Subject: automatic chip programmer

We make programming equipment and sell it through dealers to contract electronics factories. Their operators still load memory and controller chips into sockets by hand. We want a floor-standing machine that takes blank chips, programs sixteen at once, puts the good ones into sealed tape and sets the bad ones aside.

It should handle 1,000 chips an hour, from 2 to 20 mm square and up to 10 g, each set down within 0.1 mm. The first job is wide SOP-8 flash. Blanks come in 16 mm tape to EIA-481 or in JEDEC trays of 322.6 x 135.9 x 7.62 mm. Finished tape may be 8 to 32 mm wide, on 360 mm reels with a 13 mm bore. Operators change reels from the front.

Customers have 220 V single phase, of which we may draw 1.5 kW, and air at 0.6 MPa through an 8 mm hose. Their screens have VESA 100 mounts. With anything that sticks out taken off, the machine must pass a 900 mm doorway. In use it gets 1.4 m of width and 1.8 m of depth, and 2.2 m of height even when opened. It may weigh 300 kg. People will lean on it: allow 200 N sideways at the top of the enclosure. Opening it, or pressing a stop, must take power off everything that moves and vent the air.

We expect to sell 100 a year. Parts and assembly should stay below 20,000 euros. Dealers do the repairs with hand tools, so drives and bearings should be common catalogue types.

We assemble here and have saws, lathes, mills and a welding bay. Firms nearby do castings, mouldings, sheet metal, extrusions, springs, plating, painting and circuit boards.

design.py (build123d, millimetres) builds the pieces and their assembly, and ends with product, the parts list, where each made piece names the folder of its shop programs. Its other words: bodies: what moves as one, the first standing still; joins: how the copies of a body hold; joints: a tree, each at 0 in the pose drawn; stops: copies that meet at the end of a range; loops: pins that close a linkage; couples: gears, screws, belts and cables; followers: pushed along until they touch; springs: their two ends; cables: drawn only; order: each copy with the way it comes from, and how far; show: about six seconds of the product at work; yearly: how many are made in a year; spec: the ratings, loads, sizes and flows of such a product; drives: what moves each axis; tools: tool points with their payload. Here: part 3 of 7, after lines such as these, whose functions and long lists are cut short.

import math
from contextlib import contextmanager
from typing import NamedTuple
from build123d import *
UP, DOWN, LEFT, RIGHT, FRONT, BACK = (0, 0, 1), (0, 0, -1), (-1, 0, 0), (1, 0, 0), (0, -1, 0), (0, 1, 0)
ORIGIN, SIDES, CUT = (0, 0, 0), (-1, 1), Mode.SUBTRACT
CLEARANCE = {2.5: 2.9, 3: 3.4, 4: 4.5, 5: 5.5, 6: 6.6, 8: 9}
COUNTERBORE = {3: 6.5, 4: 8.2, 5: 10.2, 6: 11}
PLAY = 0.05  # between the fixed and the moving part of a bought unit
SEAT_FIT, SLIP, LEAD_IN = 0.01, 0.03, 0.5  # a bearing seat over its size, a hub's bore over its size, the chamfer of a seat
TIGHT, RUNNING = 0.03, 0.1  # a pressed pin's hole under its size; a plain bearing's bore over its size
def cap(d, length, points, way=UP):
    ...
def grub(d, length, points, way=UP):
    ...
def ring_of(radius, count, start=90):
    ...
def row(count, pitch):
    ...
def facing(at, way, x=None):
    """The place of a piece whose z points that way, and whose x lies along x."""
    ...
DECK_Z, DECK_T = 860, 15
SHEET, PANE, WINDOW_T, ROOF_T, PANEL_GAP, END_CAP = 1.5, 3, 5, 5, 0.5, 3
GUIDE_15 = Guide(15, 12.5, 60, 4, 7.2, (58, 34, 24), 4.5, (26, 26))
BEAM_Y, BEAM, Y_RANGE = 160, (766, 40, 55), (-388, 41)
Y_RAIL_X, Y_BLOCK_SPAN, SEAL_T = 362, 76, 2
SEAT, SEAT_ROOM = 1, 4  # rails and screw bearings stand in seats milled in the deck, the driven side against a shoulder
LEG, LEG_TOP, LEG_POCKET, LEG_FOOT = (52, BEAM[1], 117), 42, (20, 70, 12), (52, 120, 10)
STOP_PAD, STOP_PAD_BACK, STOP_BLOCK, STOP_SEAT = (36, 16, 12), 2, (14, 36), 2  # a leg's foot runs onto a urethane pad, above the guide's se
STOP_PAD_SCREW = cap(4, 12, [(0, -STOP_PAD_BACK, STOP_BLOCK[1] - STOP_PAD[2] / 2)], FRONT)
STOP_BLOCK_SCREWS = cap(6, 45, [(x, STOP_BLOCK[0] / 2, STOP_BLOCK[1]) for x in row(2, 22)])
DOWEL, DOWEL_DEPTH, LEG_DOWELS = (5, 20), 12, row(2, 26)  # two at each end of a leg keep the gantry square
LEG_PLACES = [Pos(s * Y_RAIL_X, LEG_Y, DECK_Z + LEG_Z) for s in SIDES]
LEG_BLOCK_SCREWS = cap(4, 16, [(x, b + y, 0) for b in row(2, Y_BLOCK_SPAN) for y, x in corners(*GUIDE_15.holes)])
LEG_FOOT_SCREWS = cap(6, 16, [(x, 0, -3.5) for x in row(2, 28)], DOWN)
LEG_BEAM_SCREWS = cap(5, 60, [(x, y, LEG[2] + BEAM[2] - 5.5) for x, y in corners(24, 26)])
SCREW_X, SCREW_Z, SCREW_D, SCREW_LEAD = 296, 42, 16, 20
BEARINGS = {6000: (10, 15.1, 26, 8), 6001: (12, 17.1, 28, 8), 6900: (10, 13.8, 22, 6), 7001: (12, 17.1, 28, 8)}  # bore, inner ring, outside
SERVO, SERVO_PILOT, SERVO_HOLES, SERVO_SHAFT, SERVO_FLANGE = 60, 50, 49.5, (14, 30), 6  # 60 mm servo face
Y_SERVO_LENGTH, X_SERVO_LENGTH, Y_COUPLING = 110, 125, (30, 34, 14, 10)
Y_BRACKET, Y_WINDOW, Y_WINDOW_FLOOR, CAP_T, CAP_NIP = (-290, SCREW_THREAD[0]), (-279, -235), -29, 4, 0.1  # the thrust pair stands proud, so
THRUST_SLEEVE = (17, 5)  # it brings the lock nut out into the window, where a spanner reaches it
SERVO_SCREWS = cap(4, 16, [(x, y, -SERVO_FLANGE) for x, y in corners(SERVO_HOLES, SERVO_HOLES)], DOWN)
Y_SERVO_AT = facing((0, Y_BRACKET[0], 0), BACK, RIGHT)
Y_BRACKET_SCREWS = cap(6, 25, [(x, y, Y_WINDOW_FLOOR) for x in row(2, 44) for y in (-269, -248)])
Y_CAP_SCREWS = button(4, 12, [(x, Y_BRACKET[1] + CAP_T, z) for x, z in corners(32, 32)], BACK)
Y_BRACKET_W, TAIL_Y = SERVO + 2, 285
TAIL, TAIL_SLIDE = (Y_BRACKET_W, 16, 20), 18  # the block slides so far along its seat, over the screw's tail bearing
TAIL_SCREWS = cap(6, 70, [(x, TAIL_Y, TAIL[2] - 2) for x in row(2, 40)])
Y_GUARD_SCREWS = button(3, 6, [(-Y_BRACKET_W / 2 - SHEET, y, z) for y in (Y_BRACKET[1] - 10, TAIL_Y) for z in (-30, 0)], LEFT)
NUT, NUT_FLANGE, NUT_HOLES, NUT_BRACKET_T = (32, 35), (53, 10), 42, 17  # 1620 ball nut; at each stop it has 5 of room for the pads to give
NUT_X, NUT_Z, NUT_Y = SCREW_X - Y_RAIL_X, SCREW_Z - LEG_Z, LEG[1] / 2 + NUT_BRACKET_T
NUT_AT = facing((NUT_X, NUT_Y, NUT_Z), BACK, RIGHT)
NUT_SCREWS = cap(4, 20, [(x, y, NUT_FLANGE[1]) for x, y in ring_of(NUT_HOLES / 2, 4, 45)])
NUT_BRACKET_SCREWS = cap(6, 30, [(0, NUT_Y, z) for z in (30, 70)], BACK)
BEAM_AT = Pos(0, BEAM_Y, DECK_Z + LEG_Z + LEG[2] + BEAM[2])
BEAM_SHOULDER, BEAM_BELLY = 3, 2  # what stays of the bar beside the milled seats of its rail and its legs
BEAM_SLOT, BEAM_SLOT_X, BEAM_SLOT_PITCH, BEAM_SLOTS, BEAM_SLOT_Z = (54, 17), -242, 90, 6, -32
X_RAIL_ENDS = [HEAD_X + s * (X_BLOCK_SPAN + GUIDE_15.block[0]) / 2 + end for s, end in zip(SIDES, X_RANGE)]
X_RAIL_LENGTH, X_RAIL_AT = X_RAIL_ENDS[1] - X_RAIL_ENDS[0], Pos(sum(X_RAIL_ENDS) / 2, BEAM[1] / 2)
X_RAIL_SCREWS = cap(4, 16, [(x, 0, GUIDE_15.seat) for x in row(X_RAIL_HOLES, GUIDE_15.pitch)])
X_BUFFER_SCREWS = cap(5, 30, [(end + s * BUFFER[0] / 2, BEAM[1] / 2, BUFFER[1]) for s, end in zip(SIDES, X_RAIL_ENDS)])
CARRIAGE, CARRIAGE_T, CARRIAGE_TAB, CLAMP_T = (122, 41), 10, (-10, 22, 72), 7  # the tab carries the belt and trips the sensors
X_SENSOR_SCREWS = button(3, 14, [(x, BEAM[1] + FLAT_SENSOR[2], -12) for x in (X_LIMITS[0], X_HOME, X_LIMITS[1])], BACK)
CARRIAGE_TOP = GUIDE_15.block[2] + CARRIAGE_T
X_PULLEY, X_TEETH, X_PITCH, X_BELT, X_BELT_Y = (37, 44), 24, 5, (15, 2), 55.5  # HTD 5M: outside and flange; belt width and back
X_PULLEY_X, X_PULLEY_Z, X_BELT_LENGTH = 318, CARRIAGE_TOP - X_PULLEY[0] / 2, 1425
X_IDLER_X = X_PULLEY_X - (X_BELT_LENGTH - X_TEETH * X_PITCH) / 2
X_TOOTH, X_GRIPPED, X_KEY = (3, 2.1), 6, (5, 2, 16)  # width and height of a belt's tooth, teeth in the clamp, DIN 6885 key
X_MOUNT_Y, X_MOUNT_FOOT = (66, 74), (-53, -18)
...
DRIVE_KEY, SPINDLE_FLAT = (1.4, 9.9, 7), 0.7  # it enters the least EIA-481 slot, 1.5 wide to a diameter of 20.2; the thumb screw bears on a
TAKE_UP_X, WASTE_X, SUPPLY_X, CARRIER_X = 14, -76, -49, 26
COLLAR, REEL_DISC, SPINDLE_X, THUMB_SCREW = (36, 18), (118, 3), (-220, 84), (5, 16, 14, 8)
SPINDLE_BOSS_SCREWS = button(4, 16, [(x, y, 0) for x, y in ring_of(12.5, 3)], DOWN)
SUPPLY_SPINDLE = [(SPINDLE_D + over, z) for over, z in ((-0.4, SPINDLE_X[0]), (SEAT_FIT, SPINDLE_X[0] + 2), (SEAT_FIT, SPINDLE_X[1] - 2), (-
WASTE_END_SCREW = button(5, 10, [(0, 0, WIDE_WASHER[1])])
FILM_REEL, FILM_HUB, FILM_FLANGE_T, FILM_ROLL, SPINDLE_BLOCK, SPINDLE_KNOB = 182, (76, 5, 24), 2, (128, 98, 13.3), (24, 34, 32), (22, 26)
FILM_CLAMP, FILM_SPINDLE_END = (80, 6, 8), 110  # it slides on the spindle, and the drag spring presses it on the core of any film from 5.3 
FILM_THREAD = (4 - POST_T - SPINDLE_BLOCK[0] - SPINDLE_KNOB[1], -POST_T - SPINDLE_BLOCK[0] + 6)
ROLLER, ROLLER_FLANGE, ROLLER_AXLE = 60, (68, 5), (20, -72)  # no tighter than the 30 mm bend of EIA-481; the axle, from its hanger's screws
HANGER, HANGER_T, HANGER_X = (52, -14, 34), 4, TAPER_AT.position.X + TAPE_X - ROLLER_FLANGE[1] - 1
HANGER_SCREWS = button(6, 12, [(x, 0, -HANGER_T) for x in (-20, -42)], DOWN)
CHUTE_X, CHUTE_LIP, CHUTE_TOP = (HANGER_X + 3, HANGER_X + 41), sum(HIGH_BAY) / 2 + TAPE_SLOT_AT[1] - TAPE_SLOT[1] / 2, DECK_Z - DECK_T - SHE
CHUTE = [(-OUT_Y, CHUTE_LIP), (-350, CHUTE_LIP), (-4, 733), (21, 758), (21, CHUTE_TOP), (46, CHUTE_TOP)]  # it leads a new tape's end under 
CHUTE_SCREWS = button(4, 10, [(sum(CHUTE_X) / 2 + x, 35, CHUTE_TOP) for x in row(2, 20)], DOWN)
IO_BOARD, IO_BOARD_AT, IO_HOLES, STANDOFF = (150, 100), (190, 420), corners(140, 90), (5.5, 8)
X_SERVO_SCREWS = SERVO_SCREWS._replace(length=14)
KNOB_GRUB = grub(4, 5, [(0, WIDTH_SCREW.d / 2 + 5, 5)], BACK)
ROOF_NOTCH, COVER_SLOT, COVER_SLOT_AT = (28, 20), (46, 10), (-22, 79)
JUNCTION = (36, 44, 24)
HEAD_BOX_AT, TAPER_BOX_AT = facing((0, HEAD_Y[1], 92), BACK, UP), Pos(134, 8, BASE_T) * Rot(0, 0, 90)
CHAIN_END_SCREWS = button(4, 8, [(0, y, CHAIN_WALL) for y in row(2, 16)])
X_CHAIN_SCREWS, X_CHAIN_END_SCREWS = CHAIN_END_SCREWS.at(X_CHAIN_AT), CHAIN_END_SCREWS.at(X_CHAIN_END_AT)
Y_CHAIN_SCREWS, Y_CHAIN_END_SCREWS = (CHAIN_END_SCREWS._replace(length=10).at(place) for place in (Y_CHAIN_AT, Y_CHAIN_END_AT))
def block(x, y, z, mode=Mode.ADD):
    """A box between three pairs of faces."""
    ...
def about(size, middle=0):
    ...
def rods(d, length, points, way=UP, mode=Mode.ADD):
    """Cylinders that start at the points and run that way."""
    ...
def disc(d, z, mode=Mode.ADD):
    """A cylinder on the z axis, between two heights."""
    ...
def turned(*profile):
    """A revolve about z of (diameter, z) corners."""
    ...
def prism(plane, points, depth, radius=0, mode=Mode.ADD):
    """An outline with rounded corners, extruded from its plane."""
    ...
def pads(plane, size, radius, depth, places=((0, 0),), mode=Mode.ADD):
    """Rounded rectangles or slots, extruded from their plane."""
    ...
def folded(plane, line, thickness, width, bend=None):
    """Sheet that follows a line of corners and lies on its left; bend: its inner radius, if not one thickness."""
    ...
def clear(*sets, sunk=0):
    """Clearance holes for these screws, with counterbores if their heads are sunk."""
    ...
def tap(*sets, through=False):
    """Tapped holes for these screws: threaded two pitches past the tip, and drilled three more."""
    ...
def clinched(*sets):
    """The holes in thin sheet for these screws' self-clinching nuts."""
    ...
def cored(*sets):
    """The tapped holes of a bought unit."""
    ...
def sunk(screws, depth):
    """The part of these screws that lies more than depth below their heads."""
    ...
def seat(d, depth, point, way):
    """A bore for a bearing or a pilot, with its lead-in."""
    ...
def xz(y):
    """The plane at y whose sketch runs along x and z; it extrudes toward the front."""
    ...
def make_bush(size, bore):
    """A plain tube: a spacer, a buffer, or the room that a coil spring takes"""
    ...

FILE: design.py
def make_y_motor_bracket():
    """From the screw's axis: motor pilot, coupling window and the seat of the thrust pair, all in one piece."""
    (bore, between, outside, width), rear = BEARINGS[7001], Y_BRACKET[1] - CAP_NIP
    with BuildPart() as bracket:
        block(about(Y_BRACKET_W), (Y_BRACKET[0], rear), (-SCREW_Z - SEAT, Y_BRACKET_W / 2))
        block(about(Y_BRACKET_W), Y_WINDOW, (Y_WINDOW_FLOOR, SERVO), CUT)
        seat(SERVO_PILOT, 4, (0, Y_BRACKET[0], 0), BACK)
        rods(Y_COUPLING[0] + 6, Y_WINDOW[0] - Y_BRACKET[0], [(0, Y_BRACKET[0], 0)], BACK, CUT)
        seat(outside, 2 * width - CAP_NIP, (0, rear, 0), FRONT)
        rods(outside - 4, Y_BRACKET[1] - Y_WINDOW[1], [(0, Y_BRACKET[1], 0)], FRONT, CUT)
        clear(Y_BRACKET_SCREWS)
        tap(Y_CAP_SCREWS, Y_GUARD_SCREWS)
        tap(SERVO_SCREWS.at(Y_SERVO_AT), through=True)
    return bracket.part


def make_bearing_cap():
    with BuildPart() as cover:
        pads(xz(Y_BRACKET[1] + CAP_T), (44, 44), 5, CAP_T)
        rods(BEARINGS[7001][2] - 5, CAP_T, [(0, Y_BRACKET[1], 0)], BACK, CUT)
        clear(Y_CAP_SCREWS)
    return cover.part


def make_tail_block():
    """Its bearing floats in the bore, so that the screw can grow as it warms."""
    width, thickness, top = TAIL
    with BuildPart() as tail:
        block(about(width), about(thickness, TAIL_Y), (-SCREW_Z - SEAT, top - 2))
        seat(BEARINGS[6000][2], thickness, (0, TAIL_Y - thickness / 2, 0), BACK)
        clear(TAIL_SCREWS)
        tap(Y_GUARD_SCREWS)
    return tail.part


def make_thrust_sleeve():
    return make_bush(THRUST_SLEEVE, BEARINGS[7001][0] + SLIP)


def make_y_guard():
    """It covers the coupling and the whole screw; the nut's bracket passes under its free edge."""
    half, end = Y_BRACKET_W / 2, TAIL_Y + TAIL[1] / 2
    with BuildPart() as guard:
        folded(xz(end), [(-half, 2 - SCREW_Z), (-half, half + SHEET), (half, half + SHEET)], SHEET, end - Y_BRACKET[0])
        clear(Y_GUARD_SCREWS)
    return guard.part


def make_y_stop_block():
    (wide, long, high), (thickness, top) = STOP_PAD, STOP_BLOCK
    with BuildPart() as stop:
        block(about(wide), (-STOP_SEAT, thickness), (0, top))
        block(about(wide), (-STOP_SEAT, 0), (top - high, top), CUT)
        clear(STOP_BLOCK_SCREWS)
        tap(STOP_PAD_SCREW, through=True)
    return stop.part


def make_y_stop_pad():
    (wide, long, high), top = STOP_PAD, STOP_BLOCK[1]
    with BuildPart() as pad:
        block(about(wide), (-long, 0), (top - high, top))
        clear(STOP_PAD_SCREW, sunk=long)
    return pad.part


def make_leg():
    wide, deep, high = LEG
    with BuildPart() as leg:
        prism(xz(deep / 2), [(-wide / 2, 0), (wide / 2, 0), (LEG_TOP / 2, high), (-LEG_TOP / 2, high)], deep)
        pads(xz(LEG_POCKET[2] - deep / 2), LEG_POCKET[:2], 6, LEG_POCKET[2], [(0, high / 2)], CUT)
        tap(LEG_FOOT_SCREWS, LEG_BEAM_SCREWS, NUT_BRACKET_SCREWS)
        for z, way in ((0, UP), (high, DOWN)):
            rods(DOWEL[0] - TIGHT, DOWEL_DEPTH, [(0, y, z) for y in LEG_DOWELS], way, CUT)
    return leg.part


def make_leg_foot():
    with BuildPart() as foot:
        pads(Plane.XY, LEG_FOOT[:2], 4, -LEG_FOOT[2])
        clear(LEG_BLOCK_SCREWS)
        clear(LEG_FOOT_SCREWS, sunk=LEG_FOOT[2])
        rods(DOWEL[0] + SEAT_FIT, LEG_FOOT[2], [(0, y, 0) for y in LEG_DOWELS], DOWN, CUT)
    return foot.part


def make_nut_bracket():
    half = NUT_FLANGE[0] / 2 + 1.5
    outline = [(NUT_X - half, NUT_Z - half), (NUT_X + half, NUT_Z - half), (NUT_X + half + 6, 6), (16, 6), (16, 84), (-16, 84), (NUT_X + half + 10, NUT_Z + half), (NUT_X - half, NUT_Z + half)]
    with BuildPart() as bracket:
        prism(xz(NUT_Y), outline, NUT_BRACKET_T, 6)
        seat(NUT[0], NUT_BRACKET_T, NUT_AT.position, FRONT)
        clear(NUT_BRACKET_SCREWS)
        tap(NUT_SCREWS.at(NUT_AT), through=True)
    return bracket.part


def make_beam():
    length, deep, high = BEAM
    with BuildPart() as beam:
        block(about(length), (0, deep), (-high, 0))
        block(X_RAIL_ENDS, (0, (deep - GUIDE_15.width) / 2), (0, BEAM_SHOULDER))
        block(about(2 * Y_RAIL_X - LEG[0]), (0, deep), (-high - BEAM_BELLY, -high))
        rods(DOWEL[0] + SEAT_FIT, DOWEL[1] - DOWEL_DEPTH + 2, [(s * Y_RAIL_X, deep / 2 + y, -high) for s in SIDES for y in LEG_DOWELS], UP, CUT)
        pads(xz(deep), BEAM_SLOT, 5.5, deep, [(BEAM_SLOT_X + k * BEAM_SLOT_PITCH, BEAM_SLOT_Z) for k in range(BEAM_SLOTS)], CUT)
        clear(LEG_BEAM_SCREWS.at(*(BEAM_AT.inverse() * leg for leg in LEG_PLACES)), sunk=6 + BEAM_SHOULDER)
        tap(X_RAIL_SCREWS.at(X_RAIL_AT), X_BUFFER_SCREWS, X_SENSOR_SCREWS, X_MOUNT_SCREWS, IDLER_PLATE_SCREWS, CHAIN_TRAY_SCREWS, Y_CHAIN_END_SCREWS)
    return beam.part


def make_x_motor_mount():
    x = about(SERVO, X_PULLEY_X)
    with BuildPart() as mount:
        block(x, X_MOUNT_Y, (X_MOUNT_FOOT[0], X_PULLEY_Z + SERVO / 2 + 1))
        block(x, (BEAM[1], X_MOUNT_Y[0]), X_MOUNT_FOOT)
        seat(SERVO_PILOT, X_MOUNT_Y[1] - X_MOUNT_Y[0], X_SERVO_AT.position, FRONT)
        clear(X_MOUNT_SCREWS)
        tap(X_SERVO_SCREWS.at(X_SERVO_AT), through=True)
    return mount.part


def make_idler_plate():
    width, thickness = IDLER_PLATE
    (left, right), (end, y, middle) = about(width, X_IDLER_X), IDLER_PLATE_SCREWS.points[0]
    (low, shoulder), high = about(width, middle), X_PULLEY_Z + width / 2
    with BuildPart() as plate:
        prism(xz(y), [(end - width / 2, low), (right + 4, low), (right, high), (left, high), (left, shoulder), (end - width / 2, shoulder)], thickness, 4)
        pads(xz(y), (CLEARANCE[6] + X_TAKE_UP, CLEARANCE[6]), 5, thickness, [(x, z) for x, y, z in IDLER_PLATE_SCREWS.points], CUT)
        rods(X_IDLER_BOLT[2], thickness, [(X_IDLER_X, BEAM[1], X_PULLEY_Z)], BACK, CUT)
    return plate.part


def pulley_grub(size, belt, bore, hub):
    """The set screw of a timing pulley: in its hub, or between two teeth."""
    return grub(3, 3, [(0, bore / 2 + 3, -belt[0] / 2 - 1.5 - hub / 2)], BACK) if hub else grub(4, 8, [(0, bore / 2 + 8, 0)], BACK)


def make_timing_pulley(size, teeth, belt, bore, hub=0, driven=True, key=None):
    (outside, flange), wide = size, belt[0] + 1
    with BuildPart() as pulley:
        disc(outside, about(wide))
        rods(1.8 * outside / teeth, wide, [(x, y, -wide / 2) for x, y in ring_of(outside / 2 - 0.3 * outside / teeth, teeth)], UP, CUT)
        disc(flange, (wide / 2, wide / 2 + 1))
        disc(flange, (-wide / 2 - 1 - hub, -wide / 2))
        disc(bore, about(4 * wide), CUT)
        if key:
            block((0, bore / 2 + key[1] + 0.3), about(key[0]), about(4 * wide), CUT)
        if driven:
            screw = pulley_grub(size, belt, bore, hub)
            rods(screw.d, flange / 2, [(0, 0, screw.points[0][2])], BACK, CUT)
    return pulley.part


def make_timing_belt(size, belt, span):
    """The belt's back, round two pulleys; its teeth are left off"""
    with BuildPart() as loop:
        with BuildSketch():
            SlotCenterToCenter(span, size[0] + 2 * belt[1])
            SlotCenterToCenter(span, size[0], mode=CUT)
        extrude(amount=belt[0] / 2, both=True)
    return loop.part


def make_chain_tray():
    y, (low, high) = CHAIN_TRAY_Y, CHAIN_TRAY_Z
    with BuildPart() as tray:
        folded(Plane.YZ.offset(CHAIN_TRAY_X[0]), [(y + CHAIN_TRAY_W, high), (y, high), (y, low)], CHAIN_TRAY_T, CHAIN_TRAY_X[1] - CHAIN_TRAY_X[0])
        clear(CHAIN_TRAY_SCREWS)
        clinched(X_CHAIN_SCREWS)
    return tray.part


def make_tray_spacer():
    return make_bush(TRAY_SPACER, CLEARANCE[5])


def make_chain_end():
    """The U-shaped end link of a drag chain, open along x."""
    width, high = CHAIN
    with BuildPart() as link:
        block(about(CHAIN_LINK), about(width), (0, high))
        block(about(CHAIN_LINK), about(width - 2 * CHAIN_WALL), (CHAIN_WALL, high), CUT)
        clear(CHAIN_END_SCREWS)
    return link.part


# ================================================================ head
def make_carriage():
    (length, deep), (left, right, reach) = CARRIAGE, CARRIAGE_TAB
    front, rear = HEAD_Y[1], HEAD_Y[1] + deep
    with BuildPart() as carriage:
        prism(Plane.XY.offset(CARRIAGE_TOP), [(-length / 2, front), (length / 2, front), (length / 2, rear + 2), (right, rear + 2), (right, reach), (left, reach), (left, rear + 2), (-length / 2, rear + 2)], -CARRIAGE_T, 4)
        teeth = [((left + right) / 2 + x, X_BELT_Y) for x in row(X_GRIPPED, X_PITCH)]  # the belt's teeth lie in these grooves
        pads(Plane.XY.offset(CARRIAGE_TOP), (X_TOOTH[0], X_BELT[0] + X_TOOTH[0]), X_TOOTH[0], -X_TOOTH[1], teeth, CUT)
        clear(CARRIAGE_SCREWS, sunk=CARRIAGE_T)
        tap(HEAD_SCREWS)
        tap(X_CLAMP_SCREWS, through=True)
    return carriage.part


def make_x_belt_clamp():
    with BuildPart() as clamp:
        block(CARRIAGE_TAB[:2], about(33, X_BELT_Y), (CARRIAGE_TOP, CARRIAGE_TOP + CLAMP_T))
        block(CARRIAGE_TAB[:2], about(X_BELT[0] + 0.4, X_BELT_Y), (CARRIAGE_TOP, CARRIAGE_TOP + X_BELT[1]), CUT)
        clear(X_CLAMP_SCREWS)
    return clamp.part

def make_head_plate():
    thickness = HEAD_Y[1] - HEAD_Y[0]
    with BuildPart() as plate:
        pads(xz(HEAD_Y[1]), (HEAD_W, HEAD_Z[1] - HEAD_Z[0]), 3, thickness, [(0, sum(HEAD_Z) / 2)])
        for d, points in ((NEMA_17[2], [motor.position for motor in Z_MOTOR_PLACES]), (CLEARANCE[3], Z_MOTOR_SCREWS.at(*Z_MOTOR_PLACES).points)):
            pads(xz(HEAD_Y[1]), (d + 0.4, d + 0.4 + Z_TAKE_UP), d, thickness, [(x, z) for x, y, z in points], CUT)
        clear(HEAD_SCREWS, sunk=thickness)
        rods(Z_IDLER_BOLT[2], thickness, [(s * Z_PULLEY_X, HEAD_Y[1], Z_IDLER_Z) for s in SIDES], FRONT, CUT)
        tap(Z_RAIL_SCREWS.at(*Z_RAIL_PLACES), Z_BUFFER_SCREWS, Z_SENSOR_SCREWS, SPRING_POSTS, PILLAR_SCREWS, unit_screws(JUNCTION).at(HEAD_BOX_AT), through=True)
        tap(*COVER_SCREWS, CHAIN_ARM_SCREWS)
    return plate.part


def make_slider():
    (front, rear), (low, high), (reach, foot) = SLIDER_Y, SLIDER_Z, SLIDER_FOOT
    with BuildPart() as slider:
        block(about(SLIDER_W), SLIDER_Y, SLIDER_Z)
        block(about(SLIDER_W), (reach, front), (low, low + foot))
        rods(NEMA_11[2], foot, [R_MOTOR_AT.position], DOWN, CUT)
        clear(R_MOTOR_SCREWS.at(R_MOTOR_AT))
        clear(SLIDER_SCREWS, sunk=rear - front)
        tap(SPRING_PIN, *Z_CLAMP_SCREWS)
    return slider.part


def make_z_belt_clamp():
    """It squeezes the belt against the right slider; the left one takes it upside down."""
    side = SLIDER_W / 2
    with BuildPart() as clamp:
        block((side, side + Z_CLAMP[0]), SLIDER_Y, about(Z_CLAMP[1], Z_CLAMP_Z))
        block((side, side + Z_BELT[1] - Z_SQUEEZE), (Z_BELT_Y - Z_BELT[0] / 2 - 0.2, SLIDER_Y[1]), about(Z_CLAMP[1], Z_CLAMP_Z), CUT)
        clear(Z_CLAMP_SCREWS[1])
    return clamp.part


def make_nozzle_holder():
    """A sprung quick-change chuck: it clamps the motor's shaft and clips the nozzle's shank."""
    shaft_end = SLIDER_Z[0] + SLIDER_FOOT[1] - R_SHAFT[1]
    with BuildPart() as holder:
        disc(HOLDER[0], (HOLDER_Z - HOLDER[1], HOLDER_Z))
        disc(R_SHAFT[0], (shaft_end, HOLDER_Z), CUT)
        disc(NOZZLE_SHANK[0], (HOLDER_Z - HOLDER[1], HOLDER_Z - HOLDER[1] + NOZZLE_SHANK[1]), CUT)
        disc(AIR_BORE, (HOLDER_Z - HOLDER[1], HOLDER_Z), CUT)
    return holder.part


def nozzle(point, mouth):
    """From its tip. point: its outside, up to the shank's size; mouth: the diameter and depth of its opening."""
    (shank, grip), (flange, rim), (bore, deep), stop = NOZZLE_SHANK, NOZZLE_DISC, mouth, NOZZLE_STOP
    with BuildPart() as tip:
        turned((bore, 0), *point, (shank, stop - rim), (flange, stop - rim), (flange, stop), (shank, stop), (shank, stop + grip - 0.5),
               (shank - 1, stop + grip), (AIR_BORE, stop + grip), (AIR_BORE, deep + 0.18 * (bore - AIR_BORE)), (bore, deep))
    return tip.part


def make_nozzle():
    return nozzle([(NOZZLE_SHANK[0], 0)], NOZZLE_CUP)


def make_fine_nozzle():
    point, reach = FINE_POINT
    return nozzle([(point, 0), (point, reach), (NOZZLE_SHANK[0], reach + 4)], FINE_BORE)


def make_camera_pillar():
    return make_bush(PILLAR, CLEARANCE[4])


def make_camera_plate():
    left, right = about(CAMERA[0], DOWN_CAMERA_X)
    with BuildPart() as plate:
        prism(xz(CAMERA_PLATE_Y + CAMERA_PLATE_T), [(left, 12), (right, 12), (right, 94), (38, 94), (38, 156), (left, 156)], CAMERA_PLATE_T, 4)
        clear(PILLAR_SCREWS, DOWN_CAMERA_SCREWS)
        tap(EJECTOR_SCREWS.at(*EJECTOR_PLACES), through=True)
    return plate.part


def make_camera(lit):
    """A 29 mm cube camera with its lens; lit: with a ring light on the lens."""
    with BuildPart() as camera:
        pads(Plane.XY, (CAMERA[0], CAMERA[0]), 2, CAMERA[1])
        end = CAMERA[1] + LENS[1]
        disc(LENS[0], (CAMERA[1], end))
        if lit:
            turned((LENS[0], end - 5), (LENS_LIGHT, end - 5), (LENS_LIGHT, end + 12), (LENS_LIGHT - 4, end + 12), (LENS[0], end))
        cored(CAMERA_TAPS)
    return camera.part


def make_ejector():
    """A vacuum ejector with its supply valve, blow-off valve and vacuum switch."""
    width, high, deep = EJECTOR
    with BuildPart() as ejector:
        pads(Plane.XY, (width, high), 2, deep)
        for s in SIDES:
            rods(9, 8, [(0, s * high / 2, deep / 2)], (0, s, 0))
        clear(EJECTOR_SCREWS)
    return ejector.part


def make_head_cover():
    half = HEAD_W / 2 + SHEET
    with BuildPart() as cover:
        folded(Plane.XY.offset(COVER_Z[0]), [(-half, HEAD_Y[1]), (-half, COVER_Y), (half, COVER_Y), (half, HEAD_Y[1])], SHEET, COVER_Z[1] - COVER_Z[0])
        pads(xz(COVER_Y), COVER_SLOT, 4, -SHEET, [COVER_SLOT_AT], CUT)
        clear(*COVER_SCREWS)
        clinched(FILTER_SCREWS.at(FILTER_AT))
    return cover.part


def make_vacuum_filter():
    """Two in-line filters on one clip."""
    d, length = FILTER
    with BuildPart() as pair:
        pads(Plane.XY, (40, 14), 3, 3)
        rods(d, length, [(x, -length / 2, d / 2 + 2) for x in row(2, d + 2)], BACK)
        clear(FILTER_SCREWS)
    return pair.part


def make_chain_arm():
    width, thickness = CHAIN_ARM
    with BuildPart() as arm:
        pads(Plane.XY.offset(HEAD_Z[1]), (width, X_CHAIN_Y + CHAIN[0] / 2 + 18), 3, thickness, [(0, (X_CHAIN_Y + CHAIN[0] / 2 - 18) / 2)])
        clear(CHAIN_ARM_SCREWS)
        tap(X_CHAIN_END_SCREWS, through=True)
    return arm.part


# ================================================================ stations, tray, camera, feeder
def square_tube(size):
    side, wall, length = size
    block(about(side), about(side), (0, length))
    block(about(side - 2 * wall), about(side - 2 * wall), (0, length), CUT)


def make_station_tube():
    with BuildPart() as tube:
        square_tube(STATION_TUBE)
    return tube.part


def make_station_frame():
    side, thickness = STATION_FRAME
    with BuildPart() as frame:
        pads(Plane.XY.offset(STATION_TOP), (side, side), 3, -thickness)
        pads(Plane.XY.offset(STATION_TOP), (STATION_WINDOW, STATION_WINDOW), 6, -thickness, mode=CUT)
        clear(TIE_SCREWS)
        tap(ADAPTER_SCREWS, through=True)
    return frame.part


def circuit_board(size, holes):
    pads(Plane.XY, size, BOARD_CORNER, BOARD_T)
    rods(BOARD_HOLE, BOARD_T, [(x, y, 0) for x, y in holes], UP, CUT)


def make_programmer_board():
    with BuildPart() as board:
        circuit_board(PROGRAMMER, BOARD_HOLES)
    return board.part


def make_adapter_board():
    with BuildPart() as board:
        circuit_board(ADAPTER, BOARD_HOLES)
    return board.part


def link_pins(side, z, mode=Mode.ADD):
    for y in row(2, LINK_PITCH):
        for x in row(LINK_WAYS, LINK_PITCH):
            block(about(side, x), about(side, y), z, mode)


def make_link_socket():
    length, wide, high = LINK_BODY
    with BuildPart() as socket:
        block(about(length), about(wide), (0, high))
        link_pins(LINK_PIN[0] + 0.3, (1, high), CUT)
    return socket.part


def make_link_plug():
    """From the programmer board's top, as it sits in its socket."""
    length, wide, high = LINK_BODY
    with BuildPart() as plug:
        block(about(length), about(wide), (high + 1, STATION_FRAME[1]))
        link_pins(LINK_PIN[0], (high - LINK_PIN[1], high + 1))
    return plug.part


def make_io_board():
    with BuildPart() as board:
        circuit_board(IO_BOARD, IO_HOLES)
    return board.part


def make_socket_base():
    """An open-top test socket: the chip lies in the nest, and pressing the lid spreads the contacts."""
    with BuildPart() as base:
        pads(Plane.XY, (SOCKET, SOCKET), 1, SOCKET_BASE)
        pads(Plane.XY, (SOCKET_MOUTH - 2 * PLAY,) * 2, 1, SOCKET_BASE + PRESS_STROKE + 2)
        block(about(9), about(7), (SOCKET_BASE + PRESS_STROKE, PRESS_Z), CUT)
    return base.part


def make_socket_lid():
    with BuildPart() as lid:
        pads(Plane.XY.offset(SOCKET_BASE + PRESS_STROKE), (SOCKET, SOCKET), 1, SOCKET_LID)
        pads(Plane.XY, (SOCKET_MOUTH, SOCKET_MOUTH), 1, PRESS_Z, mode=CUT)
    return lid.part


def make_press_plate():
    width, thickness = PRESS_PLATE
    front, rear = -ADAPTER[1] / 2 + 2, PRESS_Y + PRESS_HEAD[1] / 2
    with BuildPart() as plate:
        pads(Plane.XY.offset(PRESS_Z), (width, rear - front), 4, thickness, [(0, (front + rear) / 2)])
        pads(Plane.XY.offset(PRESS_Z), (PRESS_WINDOW, PRESS_WINDOW), 3, thickness, SOCKET_PLACES, CUT)
        clear(PRESS_SCREWS)
    return plate.part


PRESS_PINS = [(x, PRESS_Y, 20) for x in row(3, PRESS_RODS / 2)]


def make_press_cylinder():
    width, deep, high = PRESS_BODY
    with BuildPart() as body:
        pads(Plane.XY, (width, deep), 2, high, [(0, PRESS_Y)])
        rods(12 + 2 * PLAY, high, PRESS_PINS, UP, CUT)
        rods(10, 8, [(0, PRESS_Y + deep / 2, z) for z in (12, 60)], BACK)
        cored(sunk(PRESS_FOOT_SCREWS, DECK_T))
    return body.part


def make_press_ram():
    width, deep, high = PRESS_HEAD
    with BuildPart() as ram:
        pads(Plane.XY.offset(PRESS_Z), (width, deep), 2, -high, [(0, PRESS_Y)])
        rods(12, PRESS_Z - high - PRESS_PINS[0][2] - PRESS_TRAVEL, [(x, y, PRESS_Z - high) for x, y, z in PRESS_PINS], DOWN)
        cored(sunk(PRESS_SCREWS, PRESS_PLATE[1]))
    return ram.part


def make_tray_base():
    with BuildPart() as base:
        block(TRAY_BASE_X, TRAY_BASE_Y, (0, TRAY_BASE_T))
        rods(50, TRAY_BASE_T, [(sum(TRAY_BASE_X) / 2 - 14, -20, 0)], UP, CUT)
        clear(TRAY_FOOT_SCREWS)
    return base.part


def make_tray_post():
    """It has an M5 thread in each end."""
    d, high = TRAY_POST
    with BuildPart() as post:
        disc(d, (0, high))
        chamfer(post.edges().filter_by(GeomType.CIRCLE), 0.5)
        tap(POST_THREAD, POST_THREAD.at(facing((0, 0, high), DOWN)))
    return post.part


def make_bin_post():
    (d, high), (peg, proud) = BIN_POST, BIN_PEG
    with BuildPart() as post:
        turned((0, 0), (d - 1, 0), (d, 0.5), (d, high), (peg, high), (peg, high + proud - 1.5), (peg - 3, high + proud), (0, high + proud))
        tap(POST_THREAD)
    return post.part


def make_tray_pin():
    """From the plate's top; its cone leads in a tray that is set down 2.5 aside."""
    (d, plain, tip), (shank, length) = TRAY_PIN, TRAY_PIN_SHANK
    with BuildPart() as pin:
        turned((0, -length), (shank - 0.6, -length), (shank, 0.5 - length), (shank, 0), (d, 0), (d, plain), (1, tip), (0, tip))
    return pin.part


def make_tray_plate():
    with BuildPart() as plate:
        pads(Plane.XY.offset(TRAY_PLATE_Z), TRAY_PLATE[:2], 3, TRAY_PLATE[2])
        clear(TRAY_TOP_SCREWS, sunk=TRAY_PLATE[2])
        rods(TRAY_PIN_SHANK[0] - TIGHT, TRAY_PLATE[2], [(x, y, TRAY_PLATE_Z) for x, y in TRAY_PINS], UP, CUT)
    return plate.part


def make_tray():
    with BuildPart() as tray:
        pads(Plane.XY, TRAY[:2], 1, TRAY[2])
        prism(Plane.XY.shift_origin((TRAY[0] / 2, TRAY[1] / 2, 0)), [(0, 0), (-TRAY_CHAMFER, 0), (0, -TRAY_CHAMFER)], TRAY[2], mode=CUT)
        with Locations((0, 0, TRAY[2])):
            with GridLocations(*TRAY_PITCH, *TRAY_POCKETS):
                Box(TRAY_PITCH[0] - 2.5, TRAY_PITCH[1] - 5, 5, mode=CUT)
    return tray.part


def make_reject_bin():
    width, length, high = BIN
    with BuildPart() as reject:
        pads(Plane.XY.offset(BIN_POST[1]), (width, length), 3, high)
        pads(Plane.XY.offset(BIN_POST[1] + BIN_FLOOR), (width - 2 * BIN_WALL, length - 2 * BIN_WALL), 6, high, mode=CUT)
        rods(BIN_PEG[0] + 0.5, BIN_PEG[1] + 0.2, [(x, y, BIN_POST[1]) for x, y, z in BIN_FOOT_SCREWS.points], UP, CUT)
    return reject.part


def make_camera_tube():
    with BuildPart() as tube:
        square_tube(EYE_TUBE)
        clear(UP_CAMERA_SCREWS)
    return tube.part


def make_camera_spacer():
    return make_bush((8, EYE_SPACER), CLEARANCE[3])


def make_light_plate():
    side, thickness = EYE_PLATE
    with BuildPart() as plate:
        pads(Plane.XY.offset(EYE_TUBE[2]), (side, side), 3, thickness)
        disc(EYE_HOLE, (EYE_TUBE[2], EYE_TUBE[2] + thickness), CUT)
        clear(EYE_SCREWS)
        rods(NOZZLE_SHANK[0] + 0.5, thickness, [(x, y, EYE_TUBE[2]) for x, y in SPARE_NOZZLES], UP, CUT)
        tap(RING_SCREWS, through=True)
    return plate.part


def make_ring_light():
    outside, inside, high = RING_LIGHT
    z = EYE_TUBE[2] + EYE_PLATE[1]
    with BuildPart() as light:
        turned((inside - 4, z), (outside, z), (outside, z + high), (inside + 3, z + high), (inside - 4, z + 3))
        clear(RING_SCREWS)
    return light.part


def make_feeder():
    """An electric tape feeder, from the pick point: frame, film lever and mounting lugs."""
    half, (y, z, radius), (x, top_y, top_z, _) = FEEDER_W / 2, FEEDER_SPROCKET, FEEDER_WHEELS[2]
    with BuildPart() as feeder:
        prism(Plane.YZ.offset(-half), FEEDER_SIDE, FEEDER_W, 6)
        prism(Plane.YZ.offset(-half), [(-110, 78), (-262, 44), (-262, 14), (-110, 14)], 5, 5, CUT)
        block(about(9, 0), (-6, 6), (97, 100), CUT)  # the pick window
        prism(Plane.YZ.offset(half - 2), [(-300, 20), (-326, 20), (top_y - 11, top_z + 10), (top_y + 11, top_z + 10)], 10, 4)
        block((x - 6, x), about(24, top_y), about(24, top_z), CUT)
        for sx, sy, sz in FEEDER_SCREWS.points:
            block((half, sx + 8), about(24, sy), (0, sz))
        rods(10 + 2 * PLAY, 14, [(-half, y, z)], RIGHT, CUT)
        clear(FEEDER_SCREWS)
    return feeder.part


def make_feeder_cover():
    """The dark tape guide along the feeder's back."""
    with BuildPart() as cover:
        prism(Plane.YZ.offset(-FEEDER_W / 2), [(-14, 100), (-95, 100), (-280, FEEDER_SIDE[4][1] + 5 * 42 / 190), (-280, 68), (-100, 106), (-14, 104)], FEEDER_W - 3)
    return cover.part


def make_feeder_wheels(k):
    x, y, z, radius = FEEDER_WHEELS[k]
    with BuildPart() as wheel:
        turned((0, 0), (2 * radius, 0), (2 * radius, 1), (2 * radius - 3, 3), (2 * radius, 5), (2 * radius, 6), (radius, 6), (radius, 4.5), (5, 4.5), (5, 7), (0, 7))
    return wheel.part


def make_feeder_sprocket():
    radius = FEEDER_SPROCKET[2]
    with BuildPart() as sprocket:
        disc(2 * radius, (0.2, 3))
        disc(10, (PLAY - 14, 5))
        rods(11, 3, [(x, y, 0) for x, y in ring_of(radius - 15, 6)], UP, CUT)
    return sprocket.part


# ================================================================ taper
def make_taper_base():
    with BuildPart() as base:
        prism(Plane.XY, BASE_OUTLINE, BASE_T, 4)
        clear(BASE_SCREWS)
        clear(BASE_UNDER_SCREWS, sunk=BASE_T)
        tap(*BOX_SCREWS)
        tap(unit_screws(JUNCTION).at(TAPER_BOX_AT), through=True)
    return base.part


def track_rail(x, low, ledge, rod_hole):
    """One side of the tape track: the tape comes up round the rear end, and rides on the ledge as far as the sprocket."""
    nose, chin = TRACK_NOSE
    with BuildSketch(Plane.YZ.offset(x[0])) as side:
        Polygon((TRACK_Y[0], low), (TRACK_Y[1], low), (TRACK_Y[1], TRACK_TOP), (nose, TRACK_TOP), (nose, chin), (TRACK_Y[0], chin), align=None)
        fillet(side.vertices().sort_by_distance((TRACK_Y[1], TRACK_TOP))[0], 30)
        fillet(side.vertices().sort_by_distance((TRACK_Y[0], chin))[0], 10)
    extrude(side.sketch, x[1] - x[0])
    block(ledge, (nose, TRACK_Y[1]), (TAPE_Z, TRACK_TOP), CUT)
    rods(rod_hole, x[1] - x[0], [(x[0], y, WIDTH_Z) for y in TRACK_RODS_Y], RIGHT, CUT)


def make_fixed_rail():
    with BuildPart() as rail:
        track_rail(FIXED_RAIL_X, BASE_T, (TAPE_X, FIXED_RAIL_X[1]), TRACK_ROD[0] + SLIP)
        block((TAPE_X + 1, FIXED_RAIL_X[1]), (TRACK_NOSE[0], TRACK_Y[0]), (0, TRACK_TOP), CUT)  # room for the sprocket
        rods(WIDTH_SCREW.d + 0.4, WIDTH_SCREW.length, WIDTH_SCREW.points, LEFT, CUT)
        tap(BRACKET_SCREWS, through=True)
        tap(BASE_UNDER_SCREWS, STRIP_SCREWS, KEEPER_SCREWS, TAPE_SENSOR_SCREWS)
    return rail.part


def make_moving_rail():
    with BuildPart() as rail:
        track_rail(MOVING_RAIL_X, BASE_T + 4, (MOVING_RAIL_X[0], TAPE_X + TAPE_W), TRACK_ROD[0] - TIGHT)
        block(MOVING_RAIL_X, about(ANVIL[0] + ANVIL_ROOM, SHOE_Y), (TAPE_Z - ANVIL[1], TRACK_TOP), CUT)
        tap(WIDTH_SCREW, through=True)
        tap(OUTER_STRIP_SCREWS, ANVIL_SCREWS)
    return rail.part


def make_seal_anvil():
    """It carries the moving rail's ledge on under the outer shoe."""
    (left, right), (length, thickness), hole, top = MOVING_RAIL_X, ANVIL, CLEARANCE[ANVIL_SCREWS.d], Plane.XY.offset(TAPE_Z)
    with BuildPart() as anvil:
        pads(top, (right - left, length), 2, -thickness, [((left + right) / 2, SHOE_Y)])
        pads(top, (hole + ANVIL_SLIDE, hole), hole, -thickness, [(x + ANVIL_SLIDE / 2, y) for x, y, z in ANVIL_SCREWS.points], CUT)
    return anvil.part


def make_track_cover():
    """It holds down the tape's holed edge, and covers the filled pockets of any tape; the two sensors look through it."""
    (start, wide_end, end), lip, reach = STRIP_Y, TAPE_X + STRIP_LIP, TAPE_X + TAPE_WIDTHS[1] + 1
    top = Plane.XY.offset(TRACK_TOP)
    with BuildPart() as cover:
        prism(top, [(BRACKET_T, start), (reach, start), (reach, wide_end), (lip, wide_end), (lip, end), (BRACKET_T, end)], STRIP_T, 2)
        rods(2.4, STRIP_T, [(TAPE_X + TAPE_HOLES, HOLE_SENSOR_Y, TRACK_TOP)], UP, CUT)
        pads(top, (18, 1.6), 1, STRIP_T, [(FIXED_RAIL_X[1] + 9, POCKET_SENSOR_Y)], CUT)
        clear(STRIP_SCREWS, TAPE_SENSOR_SCREWS)
    return cover.part


def make_edge_strip():
    """It holds down the tape's outer edge."""
    (left, right), start, end = MOVING_RAIL_X, STRIP_Y[1] + 5, STRIP_Y[2]
    with BuildPart() as strip:
        pads(Plane.XY.offset(TRACK_TOP), (right - left, end - start), 2, STRIP_T, [((left + right) / 2, (start + end) / 2)])
        clear(OUTER_STRIP_SCREWS)
    return strip.part


def make_sprocket_keeper():
    """It keeps the tape down on the teeth, whose tips pass in its slot."""
    (wide, start, end), top = KEEPER, Plane.XY.offset(TRACK_TOP)
    with BuildPart() as keeper:
        pads(top, (wide, end - start), 2, SHEET, [(BRACKET_T + wide / 2, (start + end) / 2)])
        pads(top, KEEPER_SLOT, 1, SHEET, [(TAPE_X + TAPE_HOLES, INDEX_Y)], CUT)
        clear(KEEPER_SCREWS)
    return keeper.part


def make_track_bar():
    with BuildPart() as bar:
        block(TRACK_BAR_X, TRACK_BAR_Y, (BASE_T, TRACK_BAR_TOP))
        rods(TRACK_ROD[0] + SLIP, TRACK_ROD[1], [(TRACK_BAR_X[1], y, WIDTH_Z) for y in TRACK_RODS_Y], LEFT, CUT)
        rods(WIDTH_SCREW.d + 0.4, WIDTH_SCREW.length, WIDTH_SCREW.points, LEFT, CUT)
        rods(THUMB_SCREW[0], TRACK_BAR_TOP, [(*WIDTH_LOCK[:2], WIDTH_Z)], UP, CUT)
        tap(BASE_UNDER_SCREWS)
    return bar.part


def make_width_knob():
    d, length = KNOB
    with BuildPart() as knob:
        turned((8, 0), (17, 0), (18, 0.5), (18, 10), (d - 2, 10), (d, 11), (d, length - 1), (d - 2, length), (8, length))
        rods(KNOB_GRUB.d, d, [(0, 0, KNOB_GRUB.points[0][2])], BACK, CUT)
    return knob.part


def make_index_mount():
    with BuildPart() as mount:
        block(INDEX_MOUNT_X, about(64, INDEX_Y), (BASE_T, INDEX_Z + 32))
        seat(NEMA_23[2], INDEX_MOUNT_X[1] - INDEX_MOUNT_X[0], INDEX_MOTOR_AT.position, LEFT)
        tap(INDEX_MOTOR_SCREWS.at(INDEX_MOTOR_AT), through=True)
        tap(BASE_UNDER_SCREWS)
    return mount.part


def make_drive_cover():
    front, rear = BOX_Y[0] - SHEET, BOX_Y[1] + SHEET
    with BuildPart() as cover:
        folded(Plane.YZ.offset(BOX_X[0]), [(rear, 0.5), (rear, BOX_TOP), (front, BOX_TOP), (front, 0.5)], SHEET, BOX_X[1] - BOX_X[0])
        clear(*BOX_SCREWS)
    return cover.part


def make_index_shaft():
    d, start, end = INDEX_SHAFT
    with BuildPart() as shaft:
        disc(d + SEAT_FIT, (start, end))
        chamfer(shaft.edges().filter_by(GeomType.CIRCLE), 0.5)
        for screws in (SPROCKET_GRUB, INDEX_PULLEY_GRUB):
            block(about(d), (-d, -INDEX_FLAT), about(INDEX_FLAT_LENGTH, screws.points[0][2]), CUT)
    return shaft.part


def make_sprocket():
    """One tooth for each index hole of the tape."""
    wide, high = TOOTH
    with BuildPart() as sprocket:
        with BuildSketch(Plane.XY.offset(SPROCKET_X)):
            Circle(SPROCKET_R)
            with PolarLocations(SPROCKET_R, SPROCKET_TEETH):
                Polygon((-0.5, -wide / 2), (0, -wide / 2), (high, -wide / 3), (high, wide / 3), (0, wide / 2), (-0.5, wide / 2), align=None)
            Circle(SPROCKET_HUB[1] / 2 + 0.1, mode=CUT)
            with PolarLocations(38, 6):
                Circle(11, mode=CUT)
        extrude(amount=SPROCKET_T)
        clear(SPROCKET_SCREWS)
    return sprocket.part


def make_sprocket_hub():
    (flange, spigot, boss), bore = SPROCKET_HUB, INDEX_SHAFT[0] + SLIP
    with BuildPart() as hub:
        turned((bore, 0), (boss, 0), (boss, BRACKET_T + 1), (flange, BRACKET_T + 1), (flange, SPROCKET_X), (spigot, SPROCKET_X), (spigot, SPROCKET_X + 2), (bore, SPROCKET_X + 2))
        tap(SPROCKET_SCREWS, through=True)
        rods(SPROCKET_GRUB.d, flange, [(0, 0, SPROCKET_GRUB.points[0][2])], FRONT, CUT)
    return hub.part


def make_sealer_column():
    """The index shaft runs through it, and the sealer's guide rods and springs stand in its upper window."""
    bore, between, outside, width = BEARINGS[6900]
    with BuildPart() as column:
        block(COLUMN_X, COLUMN_Y, COLUMN_Z)
        for low, high in COLUMN_WINDOWS:
            pads(xz(COLUMN_Y[1]), (COLUMN_WINDOW + 2, high - low), 4.2, COLUMN_Y[1] - COLUMN_Y[0], [(sum(COLUMN_X) / 2, (low + high) / 2)], CUT)
        rods(outside - 4, COLUMN_X[1] - COLUMN_X[0], [(COLUMN_X[0], INDEX_Y, INDEX_Z)], RIGHT, CUT)
        for x, way in zip(COLUMN_X, (RIGHT, LEFT)):
            seat(outside, width, (x, INDEX_Y, INDEX_Z), way)
        rods(SEAL_BUSHES[1][0], 2 * SEAL_BUSHES[1][1], [(x, y, COLUMN_Z[1]) for x, y in SEAL_RODS], DOWN, CUT)
        rods(SEAL_BUSHES[0][0], COLUMN_Z[1], [(x, y, SEAL_ROD_Z[0] - SEAL_STROKE - 1.5) for x, y in SEAL_RODS], UP, CUT)
        clear(COLUMN_SCREWS)
        tap(SPENT_BAR_SCREW, through=True)
    return column.part


def make_seal_rod():
    """Its spring bears on the shoulder."""
    (thin, thick), (foot, shoulder), top = SEAL_ROD, SEAL_ROD_Z, CROSSHEAD_Z + SEAL_ROD_SEAT
    with BuildPart() as rod:
        turned((0, foot), (thin - 1, foot), (thin, foot + 0.5), (thin, shoulder), (thick - 0.4, shoulder), (thick, shoulder + 0.2), (thick, top - 0.3), (thick - 0.6, top), (0, top))
        tap(SEAL_ROD_ENDS._replace(points=[(0, 0, CROSSHEAD_Z + CROSSHEAD_T)]))
    return rod.part


def make_seal_bush(k):
    outside, length = SEAL_BUSHES[k]
    return make_bush((outside + 2 * SEAT_FIT, length), SEAL_ROD[k] + SLIP)

def make_crosshead():
    (left, neck, right), (front, middle, rear), under = CROSSHEAD_X, CROSSHEAD_Y, Plane.XY.offset(CROSSHEAD_Z)
    with BuildPart() as crosshead:
        prism(under, [(left, front), (neck, front), (neck, middle), (right, middle), (right, rear), (neck, rear), (left, middle + 12)], CROSSHEAD_T, 5)
        rods(COUNTERBORE[SEAL_ROD_ENDS.d], SEAL_ROD_SEAT, [(x, y, CROSSHEAD_Z) for x, y in SEAL_RODS], UP, CUT)
        clear(SEAL_ROD_ENDS, SEAL_ROD_SCREW)
        for d, places in ((CLEARANCE[SHOE_SCREWS.d], [y for x, y, z in SHOE_SCREWS.points]), (1.6 * SHOE_PIN[0] + 0.6, SHOE_PINS)):
            rods(d, CROSSHEAD_T, [(SHOE_X[0], SHOE_Y + y, CROSSHEAD_Z) for y in places], UP, CUT)
            slots = [(SHOE_X[1] + sum(TAPE_WIDTHS) / 2 - TAPE_W, SHOE_Y + y) for y in places]  # the outer shoe is set to the tape's width
            pads(under, (TAPE_WIDTHS[1] - TAPE_WIDTHS[0] + d + 0.2, d + 0.2), d, CROSSHEAD_T, slots, CUT)
        tap(*SHIELD_SCREWS)
    return crosshead.part


def make_heat_shield():
    """It keeps fingers from the shoes."""
    (left, neck, right), (front, middle, rear) = CROSSHEAD_X, CROSSHEAD_Y
    with BuildPart() as shield:
        folded(Plane.XY.offset(SHIELD_Z), [(right, rear), (right, middle), (neck + 6, middle)], SHEET, CROSSHEAD_Z + CROSSHEAD_T - SHIELD_Z)
        clear(*SHIELD_SCREWS)
    return shield.part


def make_seal_cylinder():
    side, high = SEAL_CYLINDER
    x, y, z = SEAL_CYLINDER_AT
    with BuildPart() as body:
        pads(Plane.XY.offset(z), (side, side), 2, high, [(x, y)])
        rods(8 + 2 * PLAY, high - 20, [(x, y, z + high)], DOWN, CUT)
        rods(9, 8, [(x - side / 2, y, z + 54)], LEFT)
        clear(SEAL_CYLINDER_SCREWS)
    return body.part


def make_seal_ram():
    x, y, z = SEAL_CYLINDER_AT
    with BuildPart() as ram:
        rods(8, CROSSHEAD_Z - z - 20 - SEAL_CYLINDER_STROKE, [(x, y, CROSSHEAD_Z)], DOWN)
        cored(sunk(SEAL_ROD_SCREW, CROSSHEAD_T))
    return ram.part


def make_hot_shoe():
    """Its blade lies along one side, so that two shoes close up on the narrowest tape."""
    (width, length, high), (tip, rise) = SHOE, SHOE_TIP
    with BuildPart() as shoe:
        block(about(width), about(length), (rise, high))
        block((width / 2 - tip, width / 2), about(length), (0, rise))
        rods(HEATER_D + SLIP, length, [(0, length / 2, HEATER_Z)], FRONT, CUT)
        disc(HEATER_GRUB.d, (HEATER_Z, high), CUT)
        tap(cap(*SHOE_PIN[2:], [(0, y, high) for y in SHOE_PINS]))
    return shoe.part


def make_insulator():
    """The shoe hangs under it on two sliding pins, across an air gap; no metal joins the shoe to the crosshead but its spring."""
    with BuildPart() as insulator:
        block(about(SHOE[0]), about(SHOE[1]), (INSULATOR_Z, INSULATOR_Z + INSULATOR_T))
        rods(SHOE_SPRING[0] + 0.5, INSULATOR_T, [(0, 0, INSULATOR_Z)], UP, CUT)
        rods(SHOE_PIN[0] + RUNNING, INSULATOR_T, [(0, y, INSULATOR_Z) for y in SHOE_PINS], UP, CUT)
        rods(INSERT[2], INSULATOR_T, [(x, y, INSULATOR_Z) for x, y, z in SHOE_SCREWS.points], UP, CUT)
    return insulator.part


def make_heater():
    with BuildPart() as heater:
        rods(HEATER_D, SHOE[1] - 2, [(0, SHOE[1] / 2, HEATER_Z)], FRONT)
    return heater.part


def make_reel_bracket():
    with BuildPart() as bracket:
        prism(Plane.YZ, BRACKET_OUTLINE, BRACKET_T, 9)
        rods(36, BRACKET_T, [(0, *SPENT_GUIDE)], RIGHT)
        rods(18, BRACKET_T, [(0, *TAKE_UP), (0, *WASTE), (0, INDEX_Y, INDEX_Z), (0, -204, -14)], RIGHT, CUT)
        rods(REEL_BORE, BRACKET_T, [(0, *SUPPLY)], RIGHT, CUT)
        clear(BRACKET_SCREWS, SPINDLE_BOSS_SCREWS.at(facing((0, *SUPPLY), RIGHT, BACK)), FILM_BAR_SCREW.at(facing((0, *FILM_BAR_AXIS), RIGHT)))
        tap(COLUMN_SCREWS, SEAL_CYLINDER_SCREWS, POST_SCREWS, FEED_GUIDE_SCREW, SPENT_GUIDE_SCREW, HOUSING_SCREWS.at(*HOUSING_PLACES), through=True)
    return bracket.part


def make_film_post():
    with BuildPart() as post:
        pads(Plane.YZ, (POST_Y[1] - POST_Y[0], POST_Z[1] - POST_Z[0]), 6, -POST_T, [(sum(POST_Y) / 2, sum(POST_Z) / 2)])
        rods(CLEARANCE[8], POST_T, [(0, *FILM)], LEFT, CUT)
        clear(POST_SCREWS)
        rods(CLEARANCE[6], POST_T, [(0, FILM[0], ARM_ROOT[1] - 24)], LEFT, CUT)  # a spare hole
        tap(FILM_ARM_SCREWS, SEALED_GUIDE_SCREW, through=True)
    return post.part


def make_film_arm():
    with BuildPart() as arm:
        with BuildSketch(Plane.YZ):
            SlotCenterPoint(tuple((a + b) / 2 for a, b in zip(ARM_ROOT, FILM_GUIDE)), FILM_GUIDE, FILM_ARM[0])
        extrude(amount=FILM_ARM[1])
        clear(FILM_ARM_SCREWS)
        tap(FILM_GUIDE_SCREW, through=True)
    return arm.part


def guide_roll(size, bore):
    with BuildPart() as roll:
        disc(size[0], (0, size[1]))
        chamfer(roll.edges().filter_by(GeomType.CIRCLE), 1)
        disc(bore, (0, size[1]), CUT)
    return roll.part


def make_tape_guide():
    return guide_roll(TAPE_GUIDE, GUIDE_BORE)


def make_spent_tape_guide():
    return guide_roll(SPENT_ROLL, CLEARANCE[8])


def make_spent_tape_bar():
    return guide_roll(SPENT_BAR, CLEARANCE[SPENT_BAR_SCREW.d])


def make_film_bar():
    d, flange, end = FILM_BAR
    with BuildPart() as bar:
        turned((0, BRACKET_T), (flange - 1, BRACKET_T), (flange, BRACKET_T + 0.5), (flange, FILM_X - 0.1), (d, FILM_X - 0.1), (d, end - 0.5), (d - 1, end), (0, end))
        tap(FILM_BAR_SCREW)
    return bar.part


def make_film_bar_collar():
    with BuildPart() as collar:
        add(make_bush((FILM_BAR[1], FILM_BAR_COLLAR), FILM_BAR[0] + SLIP))
        rods(FILM_BAR_GRUB.d, FILM_BAR[1], [(0, 0, FILM_BAR_COLLAR / 2)], BACK, CUT)
    return collar.part


def make_tape_roller():
    (flange, rim), length = ROLLER_FLANGE, TAPE_GUIDE[1]
    with BuildPart() as roller:
        turned((GUIDE_BORE, 0), (flange, 0), (flange, rim), (ROLLER, rim), (ROLLER, length - rim), (flange, length - rim), (flange, length), (GUIDE_BORE, length))
    return roller.part


def make_roller_hanger():
    """From the top of the face that carries the roller."""
    (reach, front, rear), (y, z) = HANGER, ROLLER_AXLE
    with BuildPart() as hanger:
        folded(xz(rear), [(0, z - 12), (0, 0), (-reach, 0)], HANGER_T, rear - front)
        clear(HANGER_SCREWS)
        rods(GUIDE_BOLT[2], HANGER_T, [(0, y, z)], LEFT, CUT)
    return hanger.part


def make_tape_chute():
    with BuildPart() as chute:
        folded(Plane.YZ.offset(CHUTE_X[0]), CHUTE, SHEET, CHUTE_X[1] - CHUTE_X[0])
        clear(CHUTE_SCREWS)
    return chute.part


def make_bearing_housing():
    (boss, length), (flange, rim), (bore, between, outside, width) = HOUSING, HOUSING_FLANGE, BEARINGS[6001]
    with BuildPart() as housing:
        turned((outside + 1, 0), (flange - 1, 0), (flange, 0.5), (flange, rim - 1), (flange - 2, rim), (boss, rim), (boss, length - 1), (boss - 2, length), (outside + 1, length),
               (outside, length - 0.5), (outside, length - width), (outside - 4, length - width), (outside - 4, width), (outside, width), (outside, 0.5))
        clear(HOUSING_SCREWS)
    return housing.part


def cord_groove(radius, z):
    with Locations((0, 0, z)):
        Torus(radius, CORD / 2, mode=CUT)
    with BuildSketch(Plane.XZ) as mouth:
        with Locations((radius + CORD, z)):
            Rectangle(2 * CORD, CORD)
    revolve(mouth.sketch, Axis.Z, mode=CUT)


def make_index_pulley():
    outside, bore, start = 2 * INDEX_PULLEY_R + 2, INDEX_SHAFT[0] + SLIP, INDEX_SHAFT[1]
    with BuildPart() as pulley:
        turned((bore, start), (outside - 1, start), (outside, start + 0.5), (outside, COLUMN_X[0] - 1), (13.5, COLUMN_X[0] - 1), (13.5, COLUMN_X[0]), (bore, COLUMN_X[0]))
        cord_groove(INDEX_PULLEY_R, OPEN_BELT_X)
        rods(INDEX_PULLEY_GRUB.d, outside, [(0, 0, INDEX_PULLEY_GRUB.points[0][2])], BACK, CUT)
    return pulley.part


def make_reel_pulley():
    """It runs loose on the take-up shaft, between the two friction washers of the clutch."""
    outside, bore, end, recess = 2 * REEL_PULLEY_R + 2, BEARINGS[6001][0] + RUNNING, -HOUSING[1] - FRICTION_WASHER[1], FRICTION_WASHER[0] + 1
    with BuildPart() as pulley:
        turned((recess, REEL_PULLEY_X), (outside - 1, REEL_PULLEY_X), (outside, REEL_PULLEY_X + 0.5), (outside, end - 0.5), (outside - 1, end), (bore, end), (bore, CLUTCH_X), (recess, CLUTCH_X))
        for x in (OPEN_BELT_X, CROSSED_BELT_X):
            cord_groove(REEL_PULLEY_R, x)
    return pulley.part


def make_waste_pulley():
    outside, bore, end = 2 * WASTE_PULLEY_R + 2, BEARINGS[6001][0] + SLIP, -HOUSING[1]
    with BuildPart() as pulley:
        turned((bore, REEL_PULLEY_X), (outside - 1, REEL_PULLEY_X), (outside, REEL_PULLEY_X + 0.5), (outside, end - 1), (16, end - 1), (16, end), (bore, end))
        cord_groove(WASTE_PULLEY_R, CROSSED_BELT_X)
        rods(REEL_PULLEY_GRUB.d, outside, [(0, 0, REEL_PULLEY_GRUB.points[0][2])], BACK, CUT)
    return pulley.part


def make_round_belt(x, first, second, radii, crossed=False):
    """A round cord over two pulleys whose axes lie along x; crossed, its strands pass each other half way."""
    a, b = Vector(x, *first), Vector(x, *second)
    along = (b - a).normalized()
    across = along.cross(Vector(RIGHT))
    far = -radii[1] if crossed else radii[1]
    lean = (radii[0] - far) / (b - a).length
    normals = [along * lean + across * s * math.sqrt(1 - lean ** 2) for s in SIDES]
    with BuildPart() as belt:
        with BuildLine() as path:
            ThreePointArc(a + normals[0] * radii[0], a - along * radii[0], a + normals[1] * radii[0])
            ThreePointArc(b + normals[0] * far, b + along * radii[1], b + normals[1] * far)
            for s, normal in zip(SIDES, normals):
                start, end = a + normal * radii[0], b + normal * far
                if crossed:
                    Spline(start, (start + end) / 2 + Vector(s * 0.65 * CORD, 0, 0), end, tangents=(end - start,) * 2)
                else:
                    Line(start, end)
        with BuildSketch(Plane(path.wire() @ 0, z_dir=path.wire() % 0)):
            Circle(CORD / 2)
        sweep(path=path.wire())
    return belt.part


def spindle_flat(z):
    block(about(SPINDLE_D), (SPINDLE_D / 2 - SPINDLE_FLAT, SPINDLE_D), z, CUT)


def make_take_up_shaft():
    journal, end = BEARINGS[6001][0] + SEAT_FIT, TAKE_UP_X + REEL[1] + TAPE_RANGE[1] + COLLAR[1]
    with BuildPart() as shaft:
        turned((0, CLUTCH_END), (journal - 1, CLUTCH_END), (journal, CLUTCH_END + 0.5), (journal, 0), (16, 0), (16, TAKE_UP_X), (SPINDLE_D, TAKE_UP_X), (SPINDLE_D, end - 1), (SPINDLE_D - 2, end), (0, end))
        spindle_flat((TAKE_UP_X + REEL[1] - 4, end))
        tap(CLUTCH_SCREW)
    return shaft.part


def make_waste_shaft():
    journal, start = BEARINGS[6001][0] + SEAT_FIT, WASTE_X - 46
    with BuildPart() as shaft:
        turned((0, start), (SPINDLE_D - 2, start), (SPINDLE_D, start + 1), (SPINDLE_D, REEL_PULLEY_X), (journal, REEL_PULLEY_X), (journal, -0.5), (journal - 1, 0), (0, 0))
        spindle_flat((start, WASTE_X + 1))
        tap(WASTE_END_SCREW)
    return shaft.part


def make_supply_spindle():
    with BuildPart() as spindle:
        turned((0, SPINDLE_X[0]), *SUPPLY_SPINDLE, (0, SPINDLE_X[1]))
    return spindle.part


def make_spindle_boss():
    """The supply spindle is pressed into it, and the carrier reel runs against it."""
    d, bore = COLLAR[0], SPINDLE_D - TIGHT
    with BuildPart() as boss:
        turned((bore, BRACKET_T), (d - 1, BRACKET_T), (d, BRACKET_T + 0.5), (d, CARRIER_X - 1), (d - 2, CARRIER_X), (bore, CARRIER_X))
        tap(SPINDLE_BOSS_SCREWS)
    return boss.part


def make_film_spindle():
    start, end = FILM_THREAD[0], FILM_SPINDLE_END
    with BuildPart() as spindle:
        turned((0, start), (6, start), (8, start + 1), (8, 0), (SPINDLE_D, 0), (SPINDLE_D, end - 1), (SPINDLE_D - 2, end), (0, end))
    return spindle.part


def make_spindle_block():
    thick, wide, high = SPINDLE_BLOCK
    with BuildPart() as spacer:
        pads(Plane.XY.offset(-POST_T), (wide, high), 3, -thick)
        disc(CLEARANCE[8], (-POST_T - thick, -POST_T), CUT)
    return spacer.part


def make_spindle_knob():
    d, length = SPINDLE_KNOB
    with BuildPart() as knob:
        turned((8, 0), (15, 0), (16, 0.5), (16, 10), (d - 2, 10), (d, 11), (d, length - 1), (d - 2, length), (8, length))
    return knob.part
